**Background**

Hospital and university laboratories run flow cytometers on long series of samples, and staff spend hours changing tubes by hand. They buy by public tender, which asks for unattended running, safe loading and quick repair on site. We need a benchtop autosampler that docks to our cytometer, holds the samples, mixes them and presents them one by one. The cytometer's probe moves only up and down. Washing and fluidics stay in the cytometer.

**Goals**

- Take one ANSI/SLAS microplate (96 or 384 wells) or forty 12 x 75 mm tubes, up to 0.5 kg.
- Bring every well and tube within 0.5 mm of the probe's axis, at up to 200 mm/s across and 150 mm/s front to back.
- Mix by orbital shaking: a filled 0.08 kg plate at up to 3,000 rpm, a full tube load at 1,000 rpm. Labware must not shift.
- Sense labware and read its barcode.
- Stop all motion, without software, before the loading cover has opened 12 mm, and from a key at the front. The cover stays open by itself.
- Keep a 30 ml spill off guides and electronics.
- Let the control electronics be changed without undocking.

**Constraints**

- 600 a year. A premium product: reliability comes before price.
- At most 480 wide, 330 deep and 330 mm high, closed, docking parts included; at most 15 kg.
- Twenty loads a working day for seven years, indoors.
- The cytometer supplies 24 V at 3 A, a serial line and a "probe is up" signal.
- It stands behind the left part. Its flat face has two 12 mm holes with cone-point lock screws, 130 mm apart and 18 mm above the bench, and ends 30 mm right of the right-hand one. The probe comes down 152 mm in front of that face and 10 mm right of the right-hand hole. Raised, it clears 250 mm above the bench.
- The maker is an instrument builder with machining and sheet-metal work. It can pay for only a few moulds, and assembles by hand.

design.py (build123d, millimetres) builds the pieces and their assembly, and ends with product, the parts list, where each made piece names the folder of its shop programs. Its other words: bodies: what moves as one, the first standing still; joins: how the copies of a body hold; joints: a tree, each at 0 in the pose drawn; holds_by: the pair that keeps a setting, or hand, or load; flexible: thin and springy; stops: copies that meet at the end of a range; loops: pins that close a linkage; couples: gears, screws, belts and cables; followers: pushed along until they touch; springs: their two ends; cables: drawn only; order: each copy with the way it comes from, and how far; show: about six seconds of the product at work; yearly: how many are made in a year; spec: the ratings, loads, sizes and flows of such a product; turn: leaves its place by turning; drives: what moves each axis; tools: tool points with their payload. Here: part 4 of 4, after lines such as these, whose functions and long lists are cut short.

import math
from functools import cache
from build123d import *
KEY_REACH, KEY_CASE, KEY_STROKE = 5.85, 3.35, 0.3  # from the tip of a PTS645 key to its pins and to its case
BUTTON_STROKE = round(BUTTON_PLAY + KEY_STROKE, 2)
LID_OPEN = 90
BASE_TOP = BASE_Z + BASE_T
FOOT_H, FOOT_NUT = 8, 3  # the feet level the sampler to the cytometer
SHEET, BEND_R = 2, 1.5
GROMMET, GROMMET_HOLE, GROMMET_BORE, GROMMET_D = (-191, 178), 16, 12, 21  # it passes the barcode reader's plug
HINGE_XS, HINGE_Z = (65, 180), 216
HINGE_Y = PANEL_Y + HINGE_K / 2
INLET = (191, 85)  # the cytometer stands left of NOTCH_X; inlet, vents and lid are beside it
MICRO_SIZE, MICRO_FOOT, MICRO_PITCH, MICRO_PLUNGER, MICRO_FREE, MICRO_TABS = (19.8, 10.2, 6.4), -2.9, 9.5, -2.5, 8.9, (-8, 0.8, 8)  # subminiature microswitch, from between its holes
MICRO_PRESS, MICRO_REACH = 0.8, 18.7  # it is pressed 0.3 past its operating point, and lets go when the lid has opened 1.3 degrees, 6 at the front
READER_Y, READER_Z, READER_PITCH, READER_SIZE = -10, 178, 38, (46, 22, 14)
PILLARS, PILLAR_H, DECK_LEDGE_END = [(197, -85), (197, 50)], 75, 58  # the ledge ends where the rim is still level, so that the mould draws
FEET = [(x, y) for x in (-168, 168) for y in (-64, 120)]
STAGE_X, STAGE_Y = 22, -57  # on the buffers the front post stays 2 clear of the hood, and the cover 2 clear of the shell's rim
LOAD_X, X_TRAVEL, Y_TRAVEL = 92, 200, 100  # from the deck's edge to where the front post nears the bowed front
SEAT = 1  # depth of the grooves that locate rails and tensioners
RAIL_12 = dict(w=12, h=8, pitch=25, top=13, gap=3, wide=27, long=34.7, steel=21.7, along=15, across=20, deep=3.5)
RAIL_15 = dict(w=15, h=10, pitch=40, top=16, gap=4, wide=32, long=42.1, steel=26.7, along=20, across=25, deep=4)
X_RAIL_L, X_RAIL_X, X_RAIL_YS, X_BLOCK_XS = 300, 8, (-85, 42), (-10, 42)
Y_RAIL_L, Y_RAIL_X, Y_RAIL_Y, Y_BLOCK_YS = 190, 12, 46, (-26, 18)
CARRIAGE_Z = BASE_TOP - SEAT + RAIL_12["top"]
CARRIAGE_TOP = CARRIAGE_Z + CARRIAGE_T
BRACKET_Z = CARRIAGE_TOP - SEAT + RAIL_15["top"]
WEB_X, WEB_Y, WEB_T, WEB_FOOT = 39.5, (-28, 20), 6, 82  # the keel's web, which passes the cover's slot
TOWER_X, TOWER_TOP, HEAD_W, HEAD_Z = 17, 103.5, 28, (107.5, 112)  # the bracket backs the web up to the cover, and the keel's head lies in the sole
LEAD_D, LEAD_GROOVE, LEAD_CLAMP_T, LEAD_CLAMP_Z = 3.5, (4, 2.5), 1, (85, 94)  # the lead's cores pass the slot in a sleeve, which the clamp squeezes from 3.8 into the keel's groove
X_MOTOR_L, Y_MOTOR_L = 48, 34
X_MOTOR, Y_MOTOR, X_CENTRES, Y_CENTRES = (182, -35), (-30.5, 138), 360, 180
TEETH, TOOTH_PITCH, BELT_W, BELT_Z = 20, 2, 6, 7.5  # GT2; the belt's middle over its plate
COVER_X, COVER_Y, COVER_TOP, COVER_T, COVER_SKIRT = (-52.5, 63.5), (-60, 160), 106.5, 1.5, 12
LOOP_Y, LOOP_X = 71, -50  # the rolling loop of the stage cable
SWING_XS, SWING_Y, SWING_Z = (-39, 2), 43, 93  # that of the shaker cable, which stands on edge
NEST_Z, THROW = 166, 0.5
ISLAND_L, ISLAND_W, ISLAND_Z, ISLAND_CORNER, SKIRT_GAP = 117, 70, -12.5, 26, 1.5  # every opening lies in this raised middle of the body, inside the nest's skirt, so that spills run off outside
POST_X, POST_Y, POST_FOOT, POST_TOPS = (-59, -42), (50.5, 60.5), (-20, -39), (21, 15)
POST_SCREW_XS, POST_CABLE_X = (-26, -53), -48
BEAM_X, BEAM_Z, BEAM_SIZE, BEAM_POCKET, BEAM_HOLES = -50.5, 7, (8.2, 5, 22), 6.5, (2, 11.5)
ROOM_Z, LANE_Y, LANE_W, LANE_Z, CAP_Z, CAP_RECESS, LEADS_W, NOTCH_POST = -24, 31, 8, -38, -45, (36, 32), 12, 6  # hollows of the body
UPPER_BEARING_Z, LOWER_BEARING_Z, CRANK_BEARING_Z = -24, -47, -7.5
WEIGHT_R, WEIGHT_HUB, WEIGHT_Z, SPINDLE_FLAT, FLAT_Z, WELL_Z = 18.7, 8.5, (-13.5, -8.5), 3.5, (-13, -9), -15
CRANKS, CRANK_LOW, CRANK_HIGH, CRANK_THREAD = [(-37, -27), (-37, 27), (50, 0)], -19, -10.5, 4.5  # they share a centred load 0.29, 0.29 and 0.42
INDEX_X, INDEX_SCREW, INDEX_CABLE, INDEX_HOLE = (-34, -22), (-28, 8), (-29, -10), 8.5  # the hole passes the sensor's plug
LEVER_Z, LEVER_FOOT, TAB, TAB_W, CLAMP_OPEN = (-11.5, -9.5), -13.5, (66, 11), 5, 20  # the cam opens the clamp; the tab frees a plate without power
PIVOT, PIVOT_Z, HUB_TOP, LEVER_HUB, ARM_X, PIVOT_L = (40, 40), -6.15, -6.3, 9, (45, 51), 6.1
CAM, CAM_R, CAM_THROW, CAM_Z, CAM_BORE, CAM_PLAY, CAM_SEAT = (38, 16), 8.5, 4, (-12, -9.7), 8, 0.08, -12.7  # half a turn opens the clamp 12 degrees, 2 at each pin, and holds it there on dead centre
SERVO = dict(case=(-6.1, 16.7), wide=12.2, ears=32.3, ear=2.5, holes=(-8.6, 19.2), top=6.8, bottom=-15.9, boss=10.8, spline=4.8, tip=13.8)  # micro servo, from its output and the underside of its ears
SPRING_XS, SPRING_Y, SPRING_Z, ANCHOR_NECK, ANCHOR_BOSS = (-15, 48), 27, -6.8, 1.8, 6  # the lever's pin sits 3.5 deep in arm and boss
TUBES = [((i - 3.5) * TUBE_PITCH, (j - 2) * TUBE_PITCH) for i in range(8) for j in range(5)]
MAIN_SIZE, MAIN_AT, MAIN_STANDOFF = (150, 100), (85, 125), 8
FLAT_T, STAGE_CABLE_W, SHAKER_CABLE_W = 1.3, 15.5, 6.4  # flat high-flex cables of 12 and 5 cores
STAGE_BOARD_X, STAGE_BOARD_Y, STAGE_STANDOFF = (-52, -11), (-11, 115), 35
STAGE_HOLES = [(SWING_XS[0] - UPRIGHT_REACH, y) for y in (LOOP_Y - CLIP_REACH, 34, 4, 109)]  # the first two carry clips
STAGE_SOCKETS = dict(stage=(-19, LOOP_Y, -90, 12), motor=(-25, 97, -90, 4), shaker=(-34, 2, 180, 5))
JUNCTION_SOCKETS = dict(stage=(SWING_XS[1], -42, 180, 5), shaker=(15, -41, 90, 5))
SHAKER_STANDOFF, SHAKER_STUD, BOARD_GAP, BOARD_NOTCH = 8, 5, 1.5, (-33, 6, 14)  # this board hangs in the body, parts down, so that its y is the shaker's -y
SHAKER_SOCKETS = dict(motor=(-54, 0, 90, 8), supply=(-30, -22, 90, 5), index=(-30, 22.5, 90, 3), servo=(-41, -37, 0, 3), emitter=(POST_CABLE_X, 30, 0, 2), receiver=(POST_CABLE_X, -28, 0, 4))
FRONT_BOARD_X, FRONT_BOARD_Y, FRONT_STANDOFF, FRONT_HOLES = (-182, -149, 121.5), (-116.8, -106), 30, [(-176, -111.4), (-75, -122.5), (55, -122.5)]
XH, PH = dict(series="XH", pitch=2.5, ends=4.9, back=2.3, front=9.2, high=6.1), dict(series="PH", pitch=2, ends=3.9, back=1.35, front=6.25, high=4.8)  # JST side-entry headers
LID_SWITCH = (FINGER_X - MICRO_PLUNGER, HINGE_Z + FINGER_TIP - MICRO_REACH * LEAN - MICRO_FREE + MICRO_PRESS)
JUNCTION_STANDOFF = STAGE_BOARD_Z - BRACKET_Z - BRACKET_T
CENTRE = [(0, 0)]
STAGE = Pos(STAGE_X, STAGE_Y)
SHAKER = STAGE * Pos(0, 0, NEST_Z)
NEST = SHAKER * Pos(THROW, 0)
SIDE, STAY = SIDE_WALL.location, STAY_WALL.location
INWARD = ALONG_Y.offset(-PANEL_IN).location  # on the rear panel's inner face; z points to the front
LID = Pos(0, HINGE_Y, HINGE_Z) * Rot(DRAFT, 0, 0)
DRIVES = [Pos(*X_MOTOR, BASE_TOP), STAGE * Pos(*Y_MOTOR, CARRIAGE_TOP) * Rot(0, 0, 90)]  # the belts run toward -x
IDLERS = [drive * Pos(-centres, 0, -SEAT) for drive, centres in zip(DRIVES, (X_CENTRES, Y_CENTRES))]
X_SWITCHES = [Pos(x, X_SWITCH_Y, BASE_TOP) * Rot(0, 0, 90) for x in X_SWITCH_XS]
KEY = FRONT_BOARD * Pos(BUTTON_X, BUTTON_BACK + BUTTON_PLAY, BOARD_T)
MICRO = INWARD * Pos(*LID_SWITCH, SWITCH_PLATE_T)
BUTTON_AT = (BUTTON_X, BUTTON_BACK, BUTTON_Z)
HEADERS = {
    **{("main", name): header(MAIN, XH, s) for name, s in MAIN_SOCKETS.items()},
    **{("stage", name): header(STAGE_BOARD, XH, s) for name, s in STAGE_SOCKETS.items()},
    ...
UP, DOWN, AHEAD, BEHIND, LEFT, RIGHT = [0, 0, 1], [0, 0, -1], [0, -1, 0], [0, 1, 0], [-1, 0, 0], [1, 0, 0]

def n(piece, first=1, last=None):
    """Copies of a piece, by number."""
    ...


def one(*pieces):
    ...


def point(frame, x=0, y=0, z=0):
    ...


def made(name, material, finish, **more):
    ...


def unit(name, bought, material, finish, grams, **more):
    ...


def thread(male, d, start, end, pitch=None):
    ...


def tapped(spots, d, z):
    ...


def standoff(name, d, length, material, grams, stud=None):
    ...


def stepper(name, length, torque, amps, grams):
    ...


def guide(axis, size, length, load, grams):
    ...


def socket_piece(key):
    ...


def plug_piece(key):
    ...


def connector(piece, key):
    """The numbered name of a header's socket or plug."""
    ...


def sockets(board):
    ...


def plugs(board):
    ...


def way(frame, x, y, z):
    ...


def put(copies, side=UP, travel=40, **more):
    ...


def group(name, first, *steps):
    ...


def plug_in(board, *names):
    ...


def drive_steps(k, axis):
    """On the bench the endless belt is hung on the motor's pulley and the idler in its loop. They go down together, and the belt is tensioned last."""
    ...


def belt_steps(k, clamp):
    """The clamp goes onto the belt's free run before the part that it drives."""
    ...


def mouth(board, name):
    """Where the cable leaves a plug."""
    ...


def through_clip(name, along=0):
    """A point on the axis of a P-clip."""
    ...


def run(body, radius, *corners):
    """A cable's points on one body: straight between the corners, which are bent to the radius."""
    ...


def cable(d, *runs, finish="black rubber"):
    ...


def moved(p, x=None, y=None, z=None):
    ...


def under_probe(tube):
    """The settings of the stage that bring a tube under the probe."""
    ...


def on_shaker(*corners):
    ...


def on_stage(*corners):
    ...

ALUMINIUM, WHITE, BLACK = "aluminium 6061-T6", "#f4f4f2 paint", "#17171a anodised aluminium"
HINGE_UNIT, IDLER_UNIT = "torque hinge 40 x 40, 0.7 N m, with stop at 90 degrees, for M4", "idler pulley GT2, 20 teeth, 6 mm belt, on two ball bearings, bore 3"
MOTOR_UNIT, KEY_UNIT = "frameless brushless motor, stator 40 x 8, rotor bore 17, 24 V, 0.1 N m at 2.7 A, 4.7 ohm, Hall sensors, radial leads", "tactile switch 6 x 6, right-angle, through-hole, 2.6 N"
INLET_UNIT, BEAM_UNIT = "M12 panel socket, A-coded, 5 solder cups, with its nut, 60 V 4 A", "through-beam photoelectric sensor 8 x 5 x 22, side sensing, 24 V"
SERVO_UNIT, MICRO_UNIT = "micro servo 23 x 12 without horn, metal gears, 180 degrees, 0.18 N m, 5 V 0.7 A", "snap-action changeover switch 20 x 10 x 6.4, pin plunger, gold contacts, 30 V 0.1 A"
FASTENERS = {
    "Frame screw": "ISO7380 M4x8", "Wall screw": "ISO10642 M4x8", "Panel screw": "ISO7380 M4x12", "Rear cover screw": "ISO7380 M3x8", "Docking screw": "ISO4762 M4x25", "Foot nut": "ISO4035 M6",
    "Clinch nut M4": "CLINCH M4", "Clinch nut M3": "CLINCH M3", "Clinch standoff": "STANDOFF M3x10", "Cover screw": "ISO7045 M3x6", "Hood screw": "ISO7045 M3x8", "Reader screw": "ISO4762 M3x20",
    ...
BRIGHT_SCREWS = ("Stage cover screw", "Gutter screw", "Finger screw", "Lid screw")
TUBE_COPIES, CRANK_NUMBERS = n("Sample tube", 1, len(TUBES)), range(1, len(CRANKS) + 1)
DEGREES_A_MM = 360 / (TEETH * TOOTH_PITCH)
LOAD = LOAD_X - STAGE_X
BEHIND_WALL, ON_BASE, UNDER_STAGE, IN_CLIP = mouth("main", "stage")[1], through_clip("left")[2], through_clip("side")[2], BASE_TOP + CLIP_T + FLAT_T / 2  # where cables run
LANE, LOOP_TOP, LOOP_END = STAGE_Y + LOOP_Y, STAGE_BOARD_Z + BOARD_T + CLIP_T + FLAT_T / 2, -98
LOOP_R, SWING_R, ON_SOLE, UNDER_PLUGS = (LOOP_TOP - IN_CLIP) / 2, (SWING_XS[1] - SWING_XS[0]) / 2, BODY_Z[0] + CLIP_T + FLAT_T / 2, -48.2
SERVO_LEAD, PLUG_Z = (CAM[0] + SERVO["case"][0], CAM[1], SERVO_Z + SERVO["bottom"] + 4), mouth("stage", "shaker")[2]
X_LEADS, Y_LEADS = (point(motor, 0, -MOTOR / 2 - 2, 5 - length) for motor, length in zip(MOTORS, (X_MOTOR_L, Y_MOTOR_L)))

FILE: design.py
IN_GROOVE, DRIP_LOOP = (WEB_X, WEB_Y[0] + LEAD_GROOVE[1] - LEAD_D / 2), [(WEB_X + 1.5, JUNCTION_SOCKETS["shaker"][1], 72), (WEB_X - 4.5, JUNCTION_SOCKETS["shaker"][1], PLUG_Z)]  # the shaker lead dips under its plug, so that drops fall off it
READER_END = point(SIDE, READER_Y + READER_SIZE[0] / 2, READER_Z, SHEET + MAIN_STANDOFF + READER_SIZE[2] / 2)

product = {
    "name": "Autosampler",
    "yearly": 600,
    "pieces": {
        **made("Shell", "ABS", "#f1f1ef plastic"), **made("Hood", "ABS", "#f1f1ef plastic"), **made("Lid", "PETG", "#009cc8 clear"),
        **made("Light strip", "acrylic", "#1c8fd6 plastic"), **made("Button", "resin", "#9aa0a6 plastic"), **made("Drip shield", "acrylic", "#f0f0f0 plastic"),
        **made("Base plate", ALUMINIUM, "aluminium"), **made("Bay wall", "steel DC01", WHITE), **made("Ledge", "steel DC01", WHITE), **made("Rear panel", ALUMINIUM, WHITE), **made("Rear cover", "steel DC01", WHITE), **made("Deck", "steel DC01", WHITE),
        **made("Side frame", "steel DC01", "zinc steel"), **made("Hood stay", "steel DC01", WHITE), **made("Docking sleeve", "stainless steel 303", "stainless steel"), **made("Docking pad", "stainless steel 303", "stainless steel"),
        **made("Left gutter", "stainless steel 304", "stainless steel"), **made("Right gutter", "stainless steel 304", "stainless steel"), **made("Lead clamp", "stainless steel 304", "stainless steel"), **made("Spill tray", "stainless steel 304", "stainless steel"),
        **made("Lid batten", ALUMINIUM, "aluminium"), **made("Lid finger", "stainless steel 304", "stainless steel"), **made("Switch plate", "stainless steel 304", "stainless steel"),
        **made("Carriage", ALUMINIUM, "aluminium"), **made("Y bracket", ALUMINIUM, BLACK), **made("Motor stand", ALUMINIUM, "aluminium"),
        **made("Tensioner", "stainless steel 304", "stainless steel"), **made("Belt clamp", "PA12", "dark grey plastic"), **made("Flag", "stainless steel 304", "stainless steel"),
        **made("Stage cover", "aluminium 5052-H32", WHITE), **made("Belt plate", "stainless steel 304", "stainless steel"), **made("Keel", "stainless steel 303", "stainless steel"),
        **made("Shaker sole", ALUMINIUM, BLACK), **made("Shaker body", ALUMINIUM, BLACK), **made("Nest", ALUMINIUM, BLACK), **made("Front post", ALUMINIUM, BLACK), **made("Rear post", ALUMINIUM, BLACK),
        **made("Bearing cap", ALUMINIUM, "aluminium"), **made("Spindle", "stainless steel 303", "stainless steel"), **made("Idler crank", "stainless steel 303", "stainless steel"),
        **made("Counterweight", "brass C360", "brass"), **made("Nest pin", "stainless steel 303", "stainless steel"), **made("Clamp lever", "stainless steel 304", "stainless steel"),
        **made("Clamp spring", "stainless steel 304", "stainless steel"), **made("Clamp pin", "stainless steel 303", "stainless steel"), **made("Clamp cam", "acetal (POM)", "white plastic"), **made("Crank seat", ALUMINIUM, "aluminium"),
        **made("Rack base", "PETG", "clear"), **made("Rack shelf", "PETG", "clear"), **made("Rack top", "PETG", "#1e90e0 plastic", folder="rack_shelf"), **made("Rack spacer", "PETG", "clear"), **made("Rack panel", "PETG", "#f0f0f0 plastic"),
        **made("Main board", "FR4", "green"), **made("Stage board", "FR4", "green"), **made("Junction board", "FR4", "green"), **made("Shaker board", "FR4", "green"), **made("Front board", "FR4", "green"),
        **{name: {"bought": size, **({"finish": "stainless steel"} if name in BRIGHT_SCREWS else {})} for name, size in FASTENERS.items()},
        **unit("Foot", "levelling foot with rubber pad 25 x 8, M6 x 15, 25 kg", "rubber", "black rubber", 12, threads=[thread(True, 6, (0, 0, FOOT_H), (0, 0, BASE_TOP))]),
        **unit("Buffer", "rubber bumper 10 x 6 on a steel sleeve, for M4", "rubber", "black rubber", 1),
        **unit("Lid pad", "self-adhesive silicone bumper 5 x 0.8", "silicone", "clear", 0.02),

        **unit("Grommet", "rubber grommet for a 16 mm hole, 16 x 12, 2 mm panel", "rubber", "black rubber", 1.44, flexible=True),
        **unit("Nest plug", "silicone plug for a 7 mm hole, 3 long", "silicone", "black rubber", 0.14), **unit("Sole clip", "self-adhesive nylon clip for a flat cable 6.4 x 1.3", "PA6", "black plastic", 0.3),
        **unit("Cable clip", "hinged nylon clamp for a flat cable 15.5 x 1.3, one screw", "PA6", "black plastic", 0.7), **unit("Shaker cable clip", "hinged nylon clamp for a flat cable 6.4 x 1.3 on edge, one screw", "PA6", "black plastic", 0.6),
        **unit("Large P-clip", "nylon P-clip 4 mm, 10 wide, M4, black", "PA6", "black plastic", 0.55), **unit("Small P-clip", "nylon P-clip 3 mm, 10 wide, M4, black", "PA6", "black plastic", 0.48),
        **standoff("Pillar", 4, PILLAR_H, "aluminium", 11), **standoff("Cover standoff", 3, COVER_TOP - COVER_T - CARRIAGE_TOP, "brass", 13),
        **standoff("Stage board standoff", 3, STAGE_STANDOFF, "brass", 7.7), **standoff("Junction board standoff", 3, JUNCTION_STANDOFF, "brass", 2.1),
        **standoff("Shaker board standoff", 3, SHAKER_STANDOFF, "brass", 1.7, SHAKER_STUD), **standoff("Front board standoff", 3, FRONT_STANDOFF, "brass", 6.6),
        **unit("Hinge fixed leaf", HINGE_UNIT, "zinc die-cast", "black paint", 38), **unit("Hinge moving leaf", HINGE_UNIT, "zinc die-cast", "black paint", 27),
        **guide("X", RAIL_12, X_RAIL_L, 2.84, (195, 34)), **guide("Y", RAIL_15, Y_RAIL_L, 4.61, (200, 59)),
        **stepper("X motor", X_MOTOR_L, 0.55, 2, 313), **stepper("Y motor", Y_MOTOR_L, 0.26, 1.2, 165),
        **unit("Pulley", "timing pulley GT2, 20 teeth, 6 mm belt, bore 5", "aluminium 6061", "aluminium", 6, threads=[thread(False, 3, (0, 2.5, 3.5), (0, 8, 3.5)), thread(False, 3, (2.5, 0, 3.5), (8, 0, 3.5))]),
        **unit("Idler", IDLER_UNIT, "aluminium 6061", "aluminium", 2), **unit("Idler core", IDLER_UNIT, "bearing steel", "steel", 2),
        **{f"{axis} belt": {"bought": f"timing belt round-tooth 2 mm, 6 wide, endless, {2 * c + TEETH * TOOTH_PITCH} long", "material": "rubber", "finish": "black rubber", "grams": round(c / 60), "flexible": True} for axis, c in (("X", X_CENTRES), ("Y", Y_CENTRES))},
        **unit("Slot switch", "slotted optical switch with ears, 5 mm gap, 5 V, push-pull output, high when dark", "PC", "black plastic", 2), **unit("Y switch", "photo-interrupter ITR9608, 5 mm gap, through-hole", "PC", "black plastic", 0.8),
        **unit("Shaker stator", MOTOR_UNIT, "laminated silicon steel", "steel", 30), **unit("Shaker windings", MOTOR_UNIT, "copper, potted", "copper", 31), **unit("Shaker rotor", MOTOR_UNIT, "steel ring with neodymium magnets", "nickel", 22),
        **unit("Index sensor", "reflective optical sensor with ear, 5 V", "PC", "black plastic", 1.2),
        **unit("Beam emitter", BEAM_UNIT + ", emitter", "PBT-GF30", "black plastic", 3), **unit("Beam lamp", BEAM_UNIT + ", emitter", "PC", "#f0a020 plastic", 0.02), **unit("Beam receiver", BEAM_UNIT + ", receiver", "PBT-GF30", "black plastic", 3),
        **unit("Clamp pivot", "low-head shoulder screw 4 x 6, M3", "stainless steel 303", "stainless steel", 1.3, threads=[thread(True, 3, (0, 0, -PIVOT_L), (0, 0, -PIVOT_L - 4))]),
        **unit("Clamp bush", "dry-running polymer bush with flange, 4 x 5.5 x 6", "filled PA6 with solid lubricant", "dark grey plastic", 0.15),
        **unit("Clamp servo", SERVO_UNIT, "PA6, glass-filled", "black plastic", 12.7), **unit("Clamp servo output", SERVO_UNIT, "brass", "brass", 0.69, threads=tapped(CENTRE, 2, (SERVO["tip"], SERVO["tip"] - 4))),
        **unit("Servo spacer", "round spacer 4 x 2.2 x 5, brass", "brass", "brass", 0.4),
        **unit("Lid switch", MICRO_UNIT, "PBT", "black plastic", 1.6), **unit("Lid switch plunger", MICRO_UNIT, "PBT", "red plastic", 0.02),
        **unit("Spring pin", "grooved pin with neck DIN 1469, 2 x 8", "stainless steel 303", "stainless steel", 0.2), **unit("Lever pin", "grooved pin with neck DIN 1469, 2 x 8", "stainless steel 303", "stainless steel", 0.2),
        **unit("Barcode reader", "fixed-mount barcode reader module 46 x 22 x 14, serial, 5 V 1 W", "ABS", "black plastic", 25),
        **unit("Inlet", INLET_UNIT, "brass, nickel plated", "nickel", 20, threads=[thread(True, 16, (0, 0, 0), (0, 0, 10), 1.5)]),
        **unit("Inlet nut", INLET_UNIT, "brass, nickel plated", "nickel", 2.8, threads=[thread(False, 16, (0, 0, 0), (0, 0, 3), 1.5)]),
        **unit("Key switch", KEY_UNIT, "PA6", "black plastic", 0.5), **unit("Key plunger", KEY_UNIT, "PA6", "black plastic", 0.03),
        **{socket_piece(key): {"bought": f"JST {kind['series']} {'top' if 'top' in kind else 'side'}-entry header, {pins} pins", "material": "PA6", "finish": "#eee8d5 plastic", "grams": pins / 5} for key, (kind, pins, _) in HEADERS.items()},
        **{plug_piece(key): {"bought": f"JST {kind['series']} crimp housing, keyed, {pins} ways", "material": "PA6", "finish": "white plastic", "grams": pins / 10} for key, (kind, pins, _) in HEADERS.items()},
        **unit("Sample tube", "round-bottom test tube 12 x 75, polystyrene", "PS", "clear", 2.4, prop=True),
    },
    "bodies": {
        "frame": one("Base plate"),
        "x rotor": one("X motor shaft", "Pulley") + n("Pulley screw", 1, 2),
        "x idler": one("Idler"),
        "carriage": one("Carriage", "Belt clamp", "Belt plate", "Flag", "Y rail", "Y motor", "Y motor stack", "Y belt", "Stage cover", "Stage board", "Shaker cable clip", "Left gutter", "Right gutter") + n("Gutter screw", 1, 4) + n("Belt plate screw", 1, 2) + n("Board clip screw", 1, 2) + n("X block", 1, 4) + n("X block screw", 1, 16) + n("X clamp screw", 1, 2) + n("Flag screw", 1, 2)
        + n("Y rail screw", 1, 5) + n("Buffer", 3, 4) + n("Buffer screw", 3, 4) + n("Motor stand", 2) + n("Motor screw", 5, 8) + n("Tensioner", 2) + n("Tensioner screw", 3, 4) + n("Idler core", 2) + n("Idler screw", 2) + n("Cover standoff", 1, 3) + n("Stage cover screw", 1, 3)
        + n("Stage board standoff", 1, 4) + n("Board screw", 5, 6) + n("Cable clip", 3) + n("Y switch", 1, 2) + sockets("stage") + plugs("stage"),
        "y rotor": one("Y motor shaft") + n("Pulley", 2) + n("Pulley screw", 3, 4),
        "y idler": n("Idler", 2),
        "shaker": one("Y bracket", "Shaker sole", "Shaker body", "Front post", "Rear post", "Beam emitter", "Beam receiver", "Beam lamp", "Shaker stator", "Shaker windings", "Bearing cap", "Index sensor", "Index screw", "Shaker board", "Sole clip", "Keel", "Keel dowel", "Lead clamp", "Junction board", "Clamp servo")
        + n("Y block", 1, 2) + n("Y block screw", 1, 8) + n("Belt clamp", 2) + n("Clamp screw", 1, 2) + n("Clamp nut", 1, 2) + n("Flag", 2) + n("Sole screw", 1, 2) + n("Body dowel", 1, 2) + n("Body screw", 1, 2) + n("Damper", 1, 4) + n("Post screw", 1, 2) + n("Beam screw", 1, 4)
        + n("Spindle bearing outer", 1, 2) + n("Cap screw", 1, 4) + n("Crank bearing outer", 1, 3) + n("Shaker board standoff", 1, 3) + n("Board screw", 7, 10) + sockets("shaker") + plugs("shaker")
        + n("Belt plate", 2) + n("Belt plate screw", 3, 4) + n("Keel screw", 1, 3) + n("Keel head screw", 1, 6) + n("Under screw", 1, 4) + n("Crank seat", 1, 3) + n("Seat washer", 1, 6) + n("Seat screw", 1, 6)
        + n("Servo spacer", 1, 2) + n("Servo screw", 1, 2) + n("Junction board standoff", 1, 2) + n("Shaker cable clip", 2) + n("Board clip screw", 3) + sockets("junction") + plugs("junction"),
        "cam": one("Clamp servo output", "Clamp cam", "Cam screw"),
        "spindle": one("Spindle", "Shaker rotor", "Counterweight", "Weight screw", "Nest bearing inner") + n("Spindle bearing inner", 1, 2),
        **{f"crank {k}": n("Idler crank", k) + n("Crank bearing inner", k) + n("Crank bearing inner", k + 3) + n("Crank washer", k) + n("Crank screw", k) for k in CRANK_NUMBERS},
        "nest": one("Nest", "Nest bearing outer", "Clamp pivot", "Spring pin", "Clamp spring", "Rack base", "Rack shelf", "Rack top", "Rack panel") + n("Crank bearing outer", 4, 6) + n("Nest pin", 1, 2) + n("Nest plug", 1, 3) + n("Rack spacer", 1, 8) + TUBE_COPIES,
        "clamp": one("Clamp lever", "Clamp bush", "Lever pin") + n("Clamp pin", 1, 2),
        "lid": one("Lid", "Lid batten", "Lid finger") + n("Finger screw", 1, 2) + n("Hinge moving leaf", 1, 2) + n("Lid screw", 1, 4),
        "lid switch": one("Lid switch plunger"),
        "button": one("Button"),
        "key": one("Key plunger"),
    },
    "joins": [
        # Clinch nuts and standoffs flow into their sheet, and grooved pins grip by their ridges; all are drawn at the size of their holes
        *[[a, b, "press"] for b, pressed in {
            "Bay wall-1": one("Clinch nut M4", "Clinch nut M3"), "Ledge-1": n("Clinch nut M4", 2, 3) + n("Clinch nut M3", 2, 3), "Side frame-1": n("Clinch nut M4", 4, 8) + n("Clinch standoff", 5, 6),
            "Hood stay-1": n("Clinch nut M3", 4, 5), "Rear cover-1": n("Clinch standoff", 1, 4), "Y bracket-1": one("Keel dowel"), "Shaker sole-1": n("Body dowel", 1, 2),
            "Bearing cap-1": n("Spindle bearing outer", 1), "Spindle-1": n("Spindle bearing inner", 2), "Clamp lever-1": one("Clamp bush", "Lever pin") + n("Clamp pin", 1, 2), "Clamp servo output-1": one("Clamp cam"),
            "Nest-1": one("Nest bearing outer", "Spring pin") + n("Nest plug", 1, 3),
        }.items() for a in pressed],
        *[[connector(plug_piece, key), connector(socket_piece, key), "press"] for key in HEADERS],  # held by its contacts and two detents
        *[[connector(socket_piece, key), f"{key[0].capitalize()} board-1", "solder"] for key in HEADERS],
        *[[fork, "Stage board-1", "solder"] for fork in n("Y switch", 1, 2)], ["Key switch-1", "Front board-1", "solder"],
        # The upper bearing locates the spindle, and the lower one is bonded where it then lies. The crank pin slides in the nest's bearing, whose load turns with it.
        *[[a, "Spindle-1", "glue"] for a in one("Shaker rotor", "Spindle bearing inner")], *[[a, "Nest-1", "glue"] for a in n("Nest pin", 1, 2)],
        # Retaining compound holds the cranks' rings against lift, 500 N each at least, and leaves the bearings their clearance; a screw holds each lower inner ring.
        *[[ring, seat, "glue"] for k in CRANK_NUMBERS for ring, seat in ((f"Crank bearing outer-{k}", f"Crank seat-{k}"), (f"Crank bearing outer-{k + 3}", "Nest-1"), (f"Crank bearing inner-{k + 3}", f"Idler crank-{k}"))],
        ["Drip shield-1", "Shell-1", "glue"], ["Shaker stator-1", "Shaker body-1", "glue"], ["Spindle bearing outer-2", "Shaker body-1", "glue"], ["Light strip-1", "Shell-1", "glue"], ["Sole clip-1", "Shaker sole-1", "glue"], ["Rack panel-1", "Rack base-1", "glue"],
        *[[pad, "Shell-1", "glue"] for pad in n("Lid pad", 1, 2)], *[[pad, "Shaker body-1", "glue"] for pad in n("Damper", 1, 4)],
        *[[spacer, tier, "glue"] for first, tiers in ((1, one("Rack base", "Rack shelf")), (5, one("Rack shelf", "Rack top"))) for spacer in n("Rack spacer", first, first + 3) for tier in tiers],
        *[["Spill tray-1", foot, "rests"] for foot in n("Foot", 1, len(FEET))],
        ["Rack base-1", "Nest-1", "rests"], *[[tube, "Rack base-1", "rests"] for tube in TUBE_COPIES],  # the clamp also presses the rack against the nest's two pins
    ],
    "joints": [
        {"name": "x", "type": "slide", "on": "frame", "moves": "carriage", "at": [STAGE_X, X_RAIL_YS[0], CARRIAGE_Z], "axis": RIGHT, "range": [LOAD - X_TRAVEL, LOAD]},
        {"name": "x motor", "type": "hinge", "on": "frame", "moves": "x rotor", "at": point(DRIVES[0], z=BELT_Z), "axis": UP},
        {"name": "x idler", "type": "hinge", "on": "frame", "moves": "x idler", "at": point(IDLERS[0], z=BELT_Z + SEAT), "axis": UP},
        {"name": "y", "type": "slide", "on": "carriage", "moves": "shaker", "at": point(STAGE, Y_RAIL_X, 0, BRACKET_Z), "axis": BEHIND, "range": [0, Y_TRAVEL]},
        {"name": "y motor", "type": "hinge", "on": "carriage", "moves": "y rotor", "at": point(DRIVES[1], z=BELT_Z), "axis": UP},
        {"name": "y idler", "type": "hinge", "on": "carriage", "moves": "y idler", "at": point(IDLERS[1], z=BELT_Z + SEAT), "axis": UP},
        {"name": "shake", "type": "hinge", "on": "shaker", "moves": "spindle", "at": point(SHAKER, z=UPPER_BEARING_Z), "axis": UP},
        {"name": "orbit", "type": "hinge", "on": "spindle", "moves": "nest", "at": point(NEST, z=CRANK_BEARING_Z + 2), "axis": UP},
        *[{"name": f"crank {k}", "type": "hinge", "on": "shaker", "moves": f"crank {k}", "at": point(SHAKER, *spot, CRANK_LOW + 2), "axis": UP} for k, spot in enumerate(CRANKS, 1)],
        {"name": "clamp", "type": "hinge", "on": "nest", "moves": "clamp", "at": point(NEST, *PIVOT, sum(LEVER_Z) / 2), "axis": UP, "range": [0, CLAMP_OPEN]},  # with no labware it shuts 2.4 degrees further, onto the nest
        {"name": "cam", "type": "hinge", "on": "shaker", "moves": "cam", "at": point(SHAKER, *CAM, ISLAND_Z - 4), "axis": UP, "range": [0, 180]},
        {"name": "lid", "type": "hinge", "on": "frame", "moves": "lid", "at": [HINGE_XS[0], HINGE_Y, HINGE_Z], "axis": LEFT, "range": [0, LID_OPEN], "holds_by": one("Hinge fixed leaf", "Hinge moving leaf")},
        {"name": "button", "type": "slide", "on": "frame", "moves": "button", "at": list(BUTTON_AT), "axis": BEHIND, "range": [0, BUTTON_STROKE]},
        {"name": "key", "type": "slide", "on": "frame", "moves": "key", "at": point(KEY, y=KEY_CASE, z=4), "axis": BEHIND, "range": [0, KEY_STROKE]},
        {"name": "lid switch", "type": "slide", "on": "frame", "moves": "lid switch", "at": point(MICRO, MICRO_PLUNGER, MICRO_FREE - 2, MICRO_SIZE[2] / 2), "axis": UP, "range": [0, MICRO_PRESS]},
    ],
    "stops": [
        {"joint": "x", "at": LOAD - X_TRAVEL, "between": ["X block-1", "Buffer-1"]}, {"joint": "x", "at": LOAD, "between": ["X block-2", "Buffer-2"]},
        {"joint": "y", "at": 0, "between": ["Y block-1", "Buffer-3"]}, {"joint": "y", "at": Y_TRAVEL, "between": ["Y block-2", "Buffer-4"]},
        {"joint": "clamp", "at": 0, "between": one("Clamp pin", "Rack base")}, {"joint": "clamp", "at": CLAMP_OPEN, "between": one("Clamp lever", "Nest")},
        {"joint": "lid", "at": 0, "between": one("Lid", "Lid pad")}, {"joint": "lid", "at": LID_OPEN, "between": one("Hinge moving leaf", "Hinge fixed leaf")},
        {"joint": "button", "at": 0, "between": one("Button", "Shell")}, {"joint": "button", "at": BUTTON_STROKE, "between": one("Button", "Key plunger")},
    ],
    "followers": [
        {"joint": "clamp", "between": one("Clamp lever", "Clamp cam"), "toward": -1},
        {"joint": "key", "between": one("Key plunger", "Button"), "toward": -1},
        {"joint": "lid switch", "between": one("Lid switch plunger", "Lid finger"), "toward": 1},
    ],
    "loops": [{"between": ["nest", f"crank {k}"], "at": point(NEST, *spot, CRANK_HIGH + 2), "axis": UP} for k, spot in enumerate(CRANKS, 1)],
    "couples": [
        {"follows": "x motor", "drive": "x", "ratio": -DEGREES_A_MM, "between": ["Pulley-1", "Belt clamp-1"], "belt": "X belt-1"},
        {"follows": "x idler", "drive": "x motor", "between": ["Idler-1", "Pulley-1"], "belt": "X belt-1"},
        {"follows": "y motor", "drive": "y", "ratio": DEGREES_A_MM, "between": ["Pulley-2", "Belt clamp-2"], "belt": "Y belt-1"},
        {"follows": "y idler", "drive": "y motor", "between": ["Idler-2", "Pulley-2"], "belt": "Y belt-1"},
    ],
    "springs": [{"copy": "Clamp spring-1", "from": ["nest", point(NEST, SPRING_XS[0] + 1, SPRING_Y, SPRING_Z)], "to": ["clamp", point(NEST, SPRING_XS[1] - 1, SPRING_Y, SPRING_Z)]}],
    "drives": [
        {"joint": "x", "by": one("X motor", "X motor shaft"), "rated": 26, "peak": 43, "speed": 200},
        {"joint": "y", "by": one("Y motor", "Y motor shaft"), "rated": 20, "peak": 26, "speed": 150},
        {"joint": "shake", "by": one("Shaker stator", "Shaker rotor"), "rated": 0.06, "peak": 0.09, "speed": 18000},
        {"joint": "cam", "by": one("Clamp servo", "Clamp servo output"), "rated": 0.06, "peak": 0.18, "speed": 450},
    ],
    "tools": [{"on": "Nest-1", "at": point(NEST), "payload_kg": 0.5}],  # shaken at 1000 rpm; a filled plate of 0.08 kg at 3000
    # Supply: 24 V, 3 A from the cytometer, with RS-485 and its "probe is up" line, at the M12 inlet; the inlet cable takes them to the main board's 3 A fuse. All have clamp diodes there, and the probe line a resistor and a buffer.
    # Rails on the main board: 24 V, 3 A for the drivers and the stage cable, never switched; 5 V, 0.5 A from 24 V for the reader, X switches and strip; 3.3 V, 0.1 A from 5 V for the controller and the lid switch.
    # Rails on the shaker board: 24 V, 1.8 A at most, since the run-up is ramped; 5 V, 1 A from 24 V for the clamp servo and the Hall and index sensors; 3.3 V, 0.05 A from 5 V for its controller.
    # X motor, 2 A a phase: driver U2 on the main board, X motor cable. Y motor, 1.2 A a phase: driver U3, stage cable, stage board, Y motor cable.
    # Shaker motor: three-phase driver on the shaker board, whose shunt and comparator limit it to 2.5 A; XH plug, 3 A a contact. Supply, bus and PERMIT come by stage cable, stage board, shaker cable, junction board and shaker lead; the bus has clamp diodes at that plug too.
    # X end switches, lid switch and barcode reader: a cable each to the main board. Y end switches: soldered under the stage board, read through the stage cable.
    # Clamp servo (0.7 A stalled), index sensor, beam emitter and beam receiver: a cable each to the shaker board, with an XH3, a PH3, a PH2 and a PH4 plug. Key and light strip: on the front board, front cable.
    # Stop: the key or an opened lid clears the latch RUN; the key also clears a second latch, which switches off both stepper drivers. The controller must set them again, and then homes the stage.
    # It reads key, lid, probe and RUN through 100k each, so that no pin of it can override them, and the lid switch's other contact, to find a fault. The drivers have no serial line, and move only on steps.
    # PERMIT is RUN with the probe up. Without it, gates block the steps, the servo's pulses and the shaker's high sides, so that its shorted windings brake it. The sensors stay live.
    # No brakes and no fan: with the lid open the steppers keep half their current, which holds X with 31 N and Y with 15 N for loading, and the open clamp's cam holds the nest at its index.
    # The cables that leave the main board have 80 of slack behind the bay wall, beyond their last clips, so that it can be drawn out on the rear cover, and the beam's have 120, so that they are plugged before the sole is closed; they are laid taut
    "cables": [
        cable(5, run("frame", 17, point(INWARD, *INLET, 14), moved(mouth("main", "inlet"), x=INLET[0]), mouth("main", "inlet"))),
        cable(4, run(
            "frame", 12, mouth("main", "reader"), moved(mouth("main", "reader"), x=-20), (-80, BEHIND_WALL, 160), (GROMMET[0], BEHIND_WALL, GROMMET[1]), (GROMMET[0], 96, GROMMET[1]),
            through_clip("reader", 10), through_clip("reader", -10), moved(READER_END, y=22), READER_END,
        )),
        cable(2.5, run("frame", 8, point(MICRO, MICRO_TABS[0], MICRO_FOOT - 5, MICRO_SIZE[2] / 2), moved(mouth("main", "lid"), z=LID_SWITCH[1] + MICRO_FOOT - 5), mouth("main", "lid"))),
        cable(3, run("frame", 9, point(X_SWITCHES[0], 13, 0, 1.6), through_clip("left", -6.5), moved(through_clip("left"), y=BEHIND_WALL), moved(mouth("main", "left"), z=ON_BASE), mouth("main", "left"))),
        cable(3, run("frame", 9, point(X_SWITCHES[1], 13, 0, 1.6), through_clip("right", 6.5), through_clip("right", -11), moved(mouth("main", "right"), z=ON_BASE), mouth("main", "right"))),
        cable(4, run("frame", 14, X_LEADS, moved(X_LEADS, y=10), through_clip("motor", -20), through_clip("motor", 19), moved(mouth("main", "motor"), z=UNDER_STAGE), mouth("main", "motor"))),
        cable(4, run(
            "frame", 12, mouth("front", "main"), moved(mouth("front", "main"), x=138), moved(mouth("front", "main"), x=138, z=UNDER_STAGE), through_clip("corner", 12), moved(through_clip("corner"), x=through_clip("side")[0]),
            moved(through_clip("rear"), y=BEHIND_WALL), moved(mouth("main", "front"), x=through_clip("rear")[0]), mouth("main", "front"),
        )),
        cable(
            FLAT_T, run("frame", 10, mouth("main", "stage"), moved(mouth("main", "stage"), z=IN_CLIP), (169, 83, IN_CLIP), (169, LANE, IN_CLIP), (LOOP_X - 6, LANE, IN_CLIP)),
            [["frame", [LOOP_END, LANE, IN_CLIP], LEFT], ["carriage", [LOOP_END - LOOP_R, LANE, IN_CLIP + LOOP_R], UP], ["carriage", [LOOP_END, LANE, LOOP_TOP], RIGHT]],
            [["carriage", point(STAGE, x, LOOP_Y, LOOP_TOP), RIGHT] for x in (STAGE_BOARD_X[0], STAGE_HOLES[0][0] + 5)], [["carriage", mouth("stage", "stage"), RIGHT]],
        ),
        *[  # the Y motor's four leads stay under the cover's eave
            cable(1.2, run("carriage", 4, moved(Y_LEADS, y=top), moved(Y_LEADS, x=lane, y=top), moved(mouth("stage", "motor"), x=lane, y=foot), moved(mouth("stage", "motor"), y=foot)))
            for lane, top, foot in ((Y_LEADS[0] - 4.2 - 1.3 * (k % 2), Y_LEADS[1] + 2 * (k - 1.5), mouth("stage", "motor")[1] + XH["pitch"] * (k - 1.5)) for k in range(4))
        ],
        cable(
            FLAT_T, run("carriage", 5, mouth("stage", "shaker"), *on_stage((STAGE_SOCKETS["shaker"][0], 17, PLUG_Z), (SWING_XS[0], 26, SWING_Z), (SWING_XS[0], SWING_Y, SWING_Z))),
            [["shaker", point(STAGE, SWING_XS[0] + SWING_R, SWING_Y + SWING_R, SWING_Z), RIGHT]],
            run("shaker", 5, *on_stage((SWING_XS[1], SWING_Y, SWING_Z), (SWING_XS[1], -20, SWING_Z), (SWING_XS[1], -27, PLUG_Z)), mouth("junction", "stage")),
        ),
        cable(FLAT_T, run(
            "shaker", 4, mouth("shaker", "supply"), moved(mouth("shaker", "supply"), z=NEST_Z + UNDER_PLUGS),
            *on_shaker((SHAKER_SOCKETS["supply"][0], LANE_Y, UNDER_PLUGS), (-22, LANE_Y, UNDER_PLUGS), (-15, LANE_Y, -41.5), (WEB_X, LANE_Y, -41.5), (WEB_X, LANE_Y, ON_SOLE), (*IN_GROOVE, ON_SOLE)),
            *on_stage((*IN_GROOVE, LEAD_CLAMP_Z[0] - 0.2), *DRIP_LOOP), mouth("junction", "shaker"),
        )),
        cable(LEAD_D, run("shaker", 0, *on_stage((*IN_GROOVE, HEAD_Z[1]), (*IN_GROOVE, LEAD_CLAMP_Z[0] + 1)))),  # its sleeve
        *[  # three phases, and five leads of the Hall sensors
            cable(1.2, run("shaker", 4, *on_shaker((-17, 1.3 * k, -41.3), (-30, 1.3 * k, -41.3), (-38, 1.3 * k, UNDER_PLUGS), *[(SHAKER_SOCKETS["motor"][0], XH["pitch"] * k, z) for z in (UNDER_PLUGS, mouth("shaker", "motor")[2] - NEST_Z)])))
            for k in (lead - 3.5 for lead in range(SHAKER_SOCKETS["motor"][3]))
        ],
        cable(1.1, run(
            "shaker", 3.5, *on_shaker(SERVO_LEAD, (28, *SERVO_LEAD[1:]), (28, LANE_Y + 1, -39.5), (-26, LANE_Y + 1, -39.5), (-33, LANE_Y + 3, UNDER_PLUGS)), moved(mouth("shaker", "servo"), z=NEST_Z + UNDER_PLUGS), mouth("shaker", "servo"),
        )),
        *[
            cable(2, run("shaker", 6, *on_shaker((POST_CABLE_X, side * 53, POST_TOPS[0] - BEAM_SIZE[2]), (POST_CABLE_X, side * 53, UNDER_PLUGS)), moved(mouth("shaker", name), z=NEST_Z + UNDER_PLUGS), mouth("shaker", name)))
            for name, side in (("emitter", -1), ("receiver", 1))
        ],
        cable(2, run("shaker", 6, *on_shaker((INDEX_CABLE[0], -4, WELL_Z + 4), (*INDEX_CABLE, WELL_Z + 4), (*INDEX_CABLE, UNDER_PLUGS)), moved(mouth("shaker", "index"), z=NEST_Z + UNDER_PLUGS), mouth("shaker", "index"))),
    ],
    "order": [
        {"put": one("Base plate")},
        *[step for k in range(1, len(FEET) + 1) for step in (group(f"foot {k}", n("Foot", k), put(n("Foot nut", k))), put([f"@foot {k}"], DOWN))],
        put(n("X rail", 1, 2)), put(n("X rail screw", 1, 24)), put(n("X block", 2) + n("X block", 4), LEFT, 230), put(n("X block", 1) + n("X block", 3), LEFT, 180),
        # Clinch nuts and standoffs go into their sheets before these are coated; they are listed with the finished sheets
        group("wall", one("Bay wall"), put(one("Clinch nut M4"), AHEAD, 8), put(one("Clinch nut M3"), BEHIND, 8), put(one("Grommet"), AHEAD, 10)),
        put(["@wall"]), put(n("Frame screw", 1, 4)),
        put(n("Buffer", 1, 2) + n("Slot switch", 1, 2) + n("Cable clip", 1, 2) + n("Large P-clip", 1, 4) + n("Small P-clip", 1, 2)),
        put(n("Buffer screw", 1, 2) + n("Switch screw", 1, 4) + n("Clip screw", 1, 8)),
        *drive_steps(1, "X"), *belt_steps(1, "Belt clamp-1"),
        group("y stage", one("Carriage"), put(n("Flag", 1), DOWN), put(n("Flag screw", 1, 2), DOWN), put(one("Y rail")), put(n("Y rail screw", 1, 5)), *drive_steps(2, "Y")),
        put(["@y stage"]), put(n("X block screw", 1, 16)), put(n("X clamp screw", 1, 2), DOWN), put(one("Left gutter", "Right gutter")), put(n("Gutter screw", 1, 4)),
        put(n("Y block", 2), AHEAD, 100), put(n("Y block", 1), AHEAD, 55), put(n("Buffer", 3, 4)), put(n("Buffer screw", 3, 4)),
        group("y clamp", n("Belt clamp", 2), put(n("Clamp nut", 1, 2), DOWN, 10)), *belt_steps(2, "@y clamp"),
        group("bracket", one("Y bracket"), put(one("Keel dowel"), RIGHT, 15)), put(["@bracket"]), put(n("Y block screw", 1, 8), UP, 50), put(n("Flag", 2)), put(n("Clamp screw", 1, 2)),
        put(n("Stage board standoff", 1, 4) + n("Junction board standoff", 1, 2) + n("Cover standoff", 1, 3) + n("Front board standoff", 1, 3) + n("Pillar", 1, 2)),
        group("stage electronics", one("Stage board"), put(sockets("stage")), put(n("Y switch", 1, 2), DOWN)), put(["@stage electronics"]),
        group("junction", one("Junction board"), put(sockets("junction"))), put(["@junction"]), *plug_in("stage"), *plug_in("junction", "stage"),
        put(n("Cable clip", 3) + n("Shaker cable clip", 1, 2) + n("Board screw", 5, 6) + n("Board screw", 10)), put(n("Board clip screw", 1, 3)),
        put(one("Stage cover")), put(n("Stage cover screw", 1, 3)),
        # The shaker is built and tried on the bench. It goes on as one unit, by three screws and a plug under the cover's right skirt
        group(
            "mixer", one("Shaker body"), put(one("Shaker stator", "Shaker windings"), DOWN), put(n("Damper", 1, 4), DOWN),
            group("rotor", one("Spindle"), put(one("Shaker rotor"), DOWN), put(n("Spindle bearing inner", 2) + n("Spindle bearing outer", 2))),
            put(["@rotor"], DOWN, 60), group("cap", one("Bearing cap"), put(one("Spindle bearing inner", "Spindle bearing outer"))), put(["@cap"], DOWN), put(n("Cap screw", 1, 4), DOWN),
            put(one("Counterweight", "Index sensor")), put(one("Weight screw"), RIGHT, 10), put(one("Index screw")),
            put(n("Servo spacer", 1, 2), DOWN), put(one("Clamp servo", "Clamp servo output"), DOWN), put(one("Clamp cam")), put(one("Cam screw")), put(n("Servo screw", 1, 2), DOWN),
            group(
                "platform", one("Nest"), put(one("Nest bearing inner", "Nest bearing outer"), DOWN), *[put(n("Crank bearing inner", k + 3) + n("Crank bearing outer", k + 3), DOWN) for k in CRANK_NUMBERS],
                put(n("Idler crank", 1, 3) + n("Spring pin", 1), DOWN), put(n("Nest pin", 1, 2)),
                group("lever", one("Clamp lever"), put(n("Clamp pin", 1, 2) + one("Lever pin")), put(one("Clamp bush"), DOWN)), {"put": ["@lever"], "turn": {"at": point(NEST, *PIVOT), "axis": UP, "angle": CLAMP_OPEN - 0.5}, "from": DOWN, "travel": 40},
                put(one("Clamp pivot"), DOWN), put(one("Clamp spring"), DOWN),
            ),
            put(["@platform"]),
            *[step for k in CRANK_NUMBERS for step in (group(f"seat {k}", n("Crank seat", k), put(n("Crank bearing inner", k) + n("Crank bearing outer", k))), put([f"@seat {k}"], DOWN))],
            put(n("Crank washer", 1, 3) + n("Seat washer", 1, 6), DOWN), put(n("Crank screw", 1, 3), DOWN), put(n("Seat screw", 1, 6), DOWN), put(n("Nest plug", 1, 3)),
            put(n("Shaker board standoff", 1, 3), DOWN), group("shaker electronics", one("Shaker board"), put(sockets("shaker"), DOWN)), put(["@shaker electronics"], DOWN), put(n("Board screw", 7, 9), DOWN),
            group(
                "posts", one("Shaker sole"), put(n("Body dowel", 1, 2) + one("Sole clip")), put(one("Keel"), DOWN), put(n("Keel head screw", 1, 6)),
                group("front beam", one("Front post"), put(one("Beam emitter", "Beam lamp"), BEHIND), put(n("Beam screw", 1, 2), BEHIND)),
                group("rear beam", one("Rear post"), put(one("Beam receiver"), AHEAD), put(n("Beam screw", 3, 4), AHEAD)),
                put(["@front beam"]), put(["@rear beam"]), put(n("Post screw", 1, 2)), put(n("Sole screw", 1, 2), DOWN),
            ),
            *plug_in("shaker"), put(["@posts"], DOWN, 90), put(n("Under screw", 1, 4), DOWN), put(n("Body screw", 1, 2)),
        ),
        put(["@mixer"], UP, 60), put(one("Lead clamp"), RIGHT), put(n("Keel screw", 1, 3), RIGHT), *plug_in("junction", "shaker"),
        group("front electronics", one("Front board"), put(sockets("front")), put(one("Key switch", "Key plunger")), *plug_in("front")), {"put": ["@front electronics"], "path": [[0, 0, 4], [0, -30, 0]]}, put(n("Front board washer", 1, 3)), put(n("Front board screw", 1, 3)),
        group(
            "side", one("Side frame"), put(n("Clinch nut M4", 4, 8), way(SIDE, 0, 0, 1), 8), put(n("Clinch standoff", 5, 6), way(SIDE, 0, 0, -1), 12),
            put(one("Barcode reader") + n("Large P-clip", 5), way(SIDE, 0, 0, 1)), put(n("Reader screw", 1, 2) + one("Reader clip screw"), way(SIDE, 0, 0, 1)),
        ),
        put(["@side"]), put(n("Frame screw", 5, 6)),
        group("interlock", one("Switch plate"), put(one("Lid switch", "Lid switch plunger"), AHEAD), put(n("Lid switch screw", 1, 2), AHEAD)),
        group("back", one("Rear panel"), put(one("Inlet"), AHEAD), put(one("Inlet nut"), BEHIND), put(["@interlock"], AHEAD), put(n("Switch plate washer", 1, 2), BEHIND), put(n("Switch plate screw", 1, 2), BEHIND)),
        put(["@back"], BEHIND), put(n("Panel screw", 1, 3) + n("Docking sleeve", 1, 2) + one("Docking pad"), BEHIND), put(n("Docking screw", 1, 2) + n("Docking face screw", 1, 2), BEHIND),
        group("ledge", one("Ledge"), put(n("Clinch nut M4", 2, 3), AHEAD, 8), put(n("Clinch nut M3", 2, 3), DOWN, 8)), put(["@ledge"]), put(n("Panel screw", 4, 5), BEHIND),
        group("tub", one("Shell"), put(one("Light strip", "Button", "Drip shield"), BEHIND, 20), put(n("Lid pad", 1, 2), UP, 5)),
        {"put": ["@tub"], "path": [[0, 0, 15], [0, -6, 0], [0, 0, 205]]}, put(n("Shell screw", 1, 2)), put(n("Wall screw", 1, 2), way(SIDE, 0, 0, -1)),
        put(one("Deck")), put(n("Cover screw", 1), AHEAD),

        group("stay", one("Hood stay"), put(n("Clinch nut M3", 4, 5), way(STAY, 0, 0, -1), 8)), put(["@stay"]), put(n("Cover screw", 2, 3)),
        put(one("Hood"), UP, 200), put(n("Wall screw", 3, 4), way(SIDE, 0, 0, -1)), put(n("Hood screw", 1, 2), way(STAY, 0, 0, 1)),
        group("rack", one("Rack base"), put(n("Rack spacer", 1, 4) + one("Rack panel")), put(one("Rack shelf")), put(n("Rack spacer", 5, 8)), put(one("Rack top")), put(TUBE_COPIES, UP, 80)),
        {"put": ["@rack"], "path": [[0, 0, 7], [100, 0, 0], [0, 0, 130]]},
        group(
            "door", one("Lid"), put(one("Lid batten"), way(LID, 0, -1, 0)), *[put(n("Hinge fixed leaf", k) + n("Hinge moving leaf", k), BEHIND) for k in (1, 2)],
            put(n("Lid screw", 1, 4), way(LID, 0, 1, 0)), put(one("Lid finger"), way(LID, 0, -1, 0)), put(n("Finger screw", 1, 2), way(LID, 0, -1, 0)),
        ),
        put(["@door"], UP, 200), put(n("Hinge screw", 1, 4), BEHIND),
        {"put": one("Spill tray"), "path": [[0, 0, 1], [0, -290, 0]]},
        group(
            "controller", one("Rear cover"), put(n("Clinch standoff", 1, 4), BEHIND, 12),
            group("main electronics", one("Main board"), put(sockets("main"), AHEAD)), put(["@main electronics"], AHEAD), put(n("Board screw", 1, 4), AHEAD), *plug_in("main"),
        ),
        put(["@controller"], BEHIND), put(n("Rear cover screw", 1, 4), BEHIND),
    ],
    "show": [
        {"move": {"x": LOAD}, "seconds": 0.5},
        {"move": {"cam": 180}, "seconds": 0.4},
        {"move": {"lid": 70}, "seconds": 0.8},
        {"move": {"lid": 0}, "seconds": 0.8},
        {"move": {"cam": 0}, "seconds": 0.4},
        {"move": {"shake": 1800}, "seconds": 1, "steady": True},
        {"move": under_probe(TUBES[-5]), "seconds": 1.4},
        {"move": under_probe(TUBES[-4]), "seconds": 0.3},
        {"move": under_probe(TUBES[-9]), "seconds": 0.3},
        {"move": {"x": 0, "y": 0}, "seconds": 1},
    ],
    "spec": {"size": [430, 308, 292], "grams": 14200, "volts": 24, "watts": 72},
}
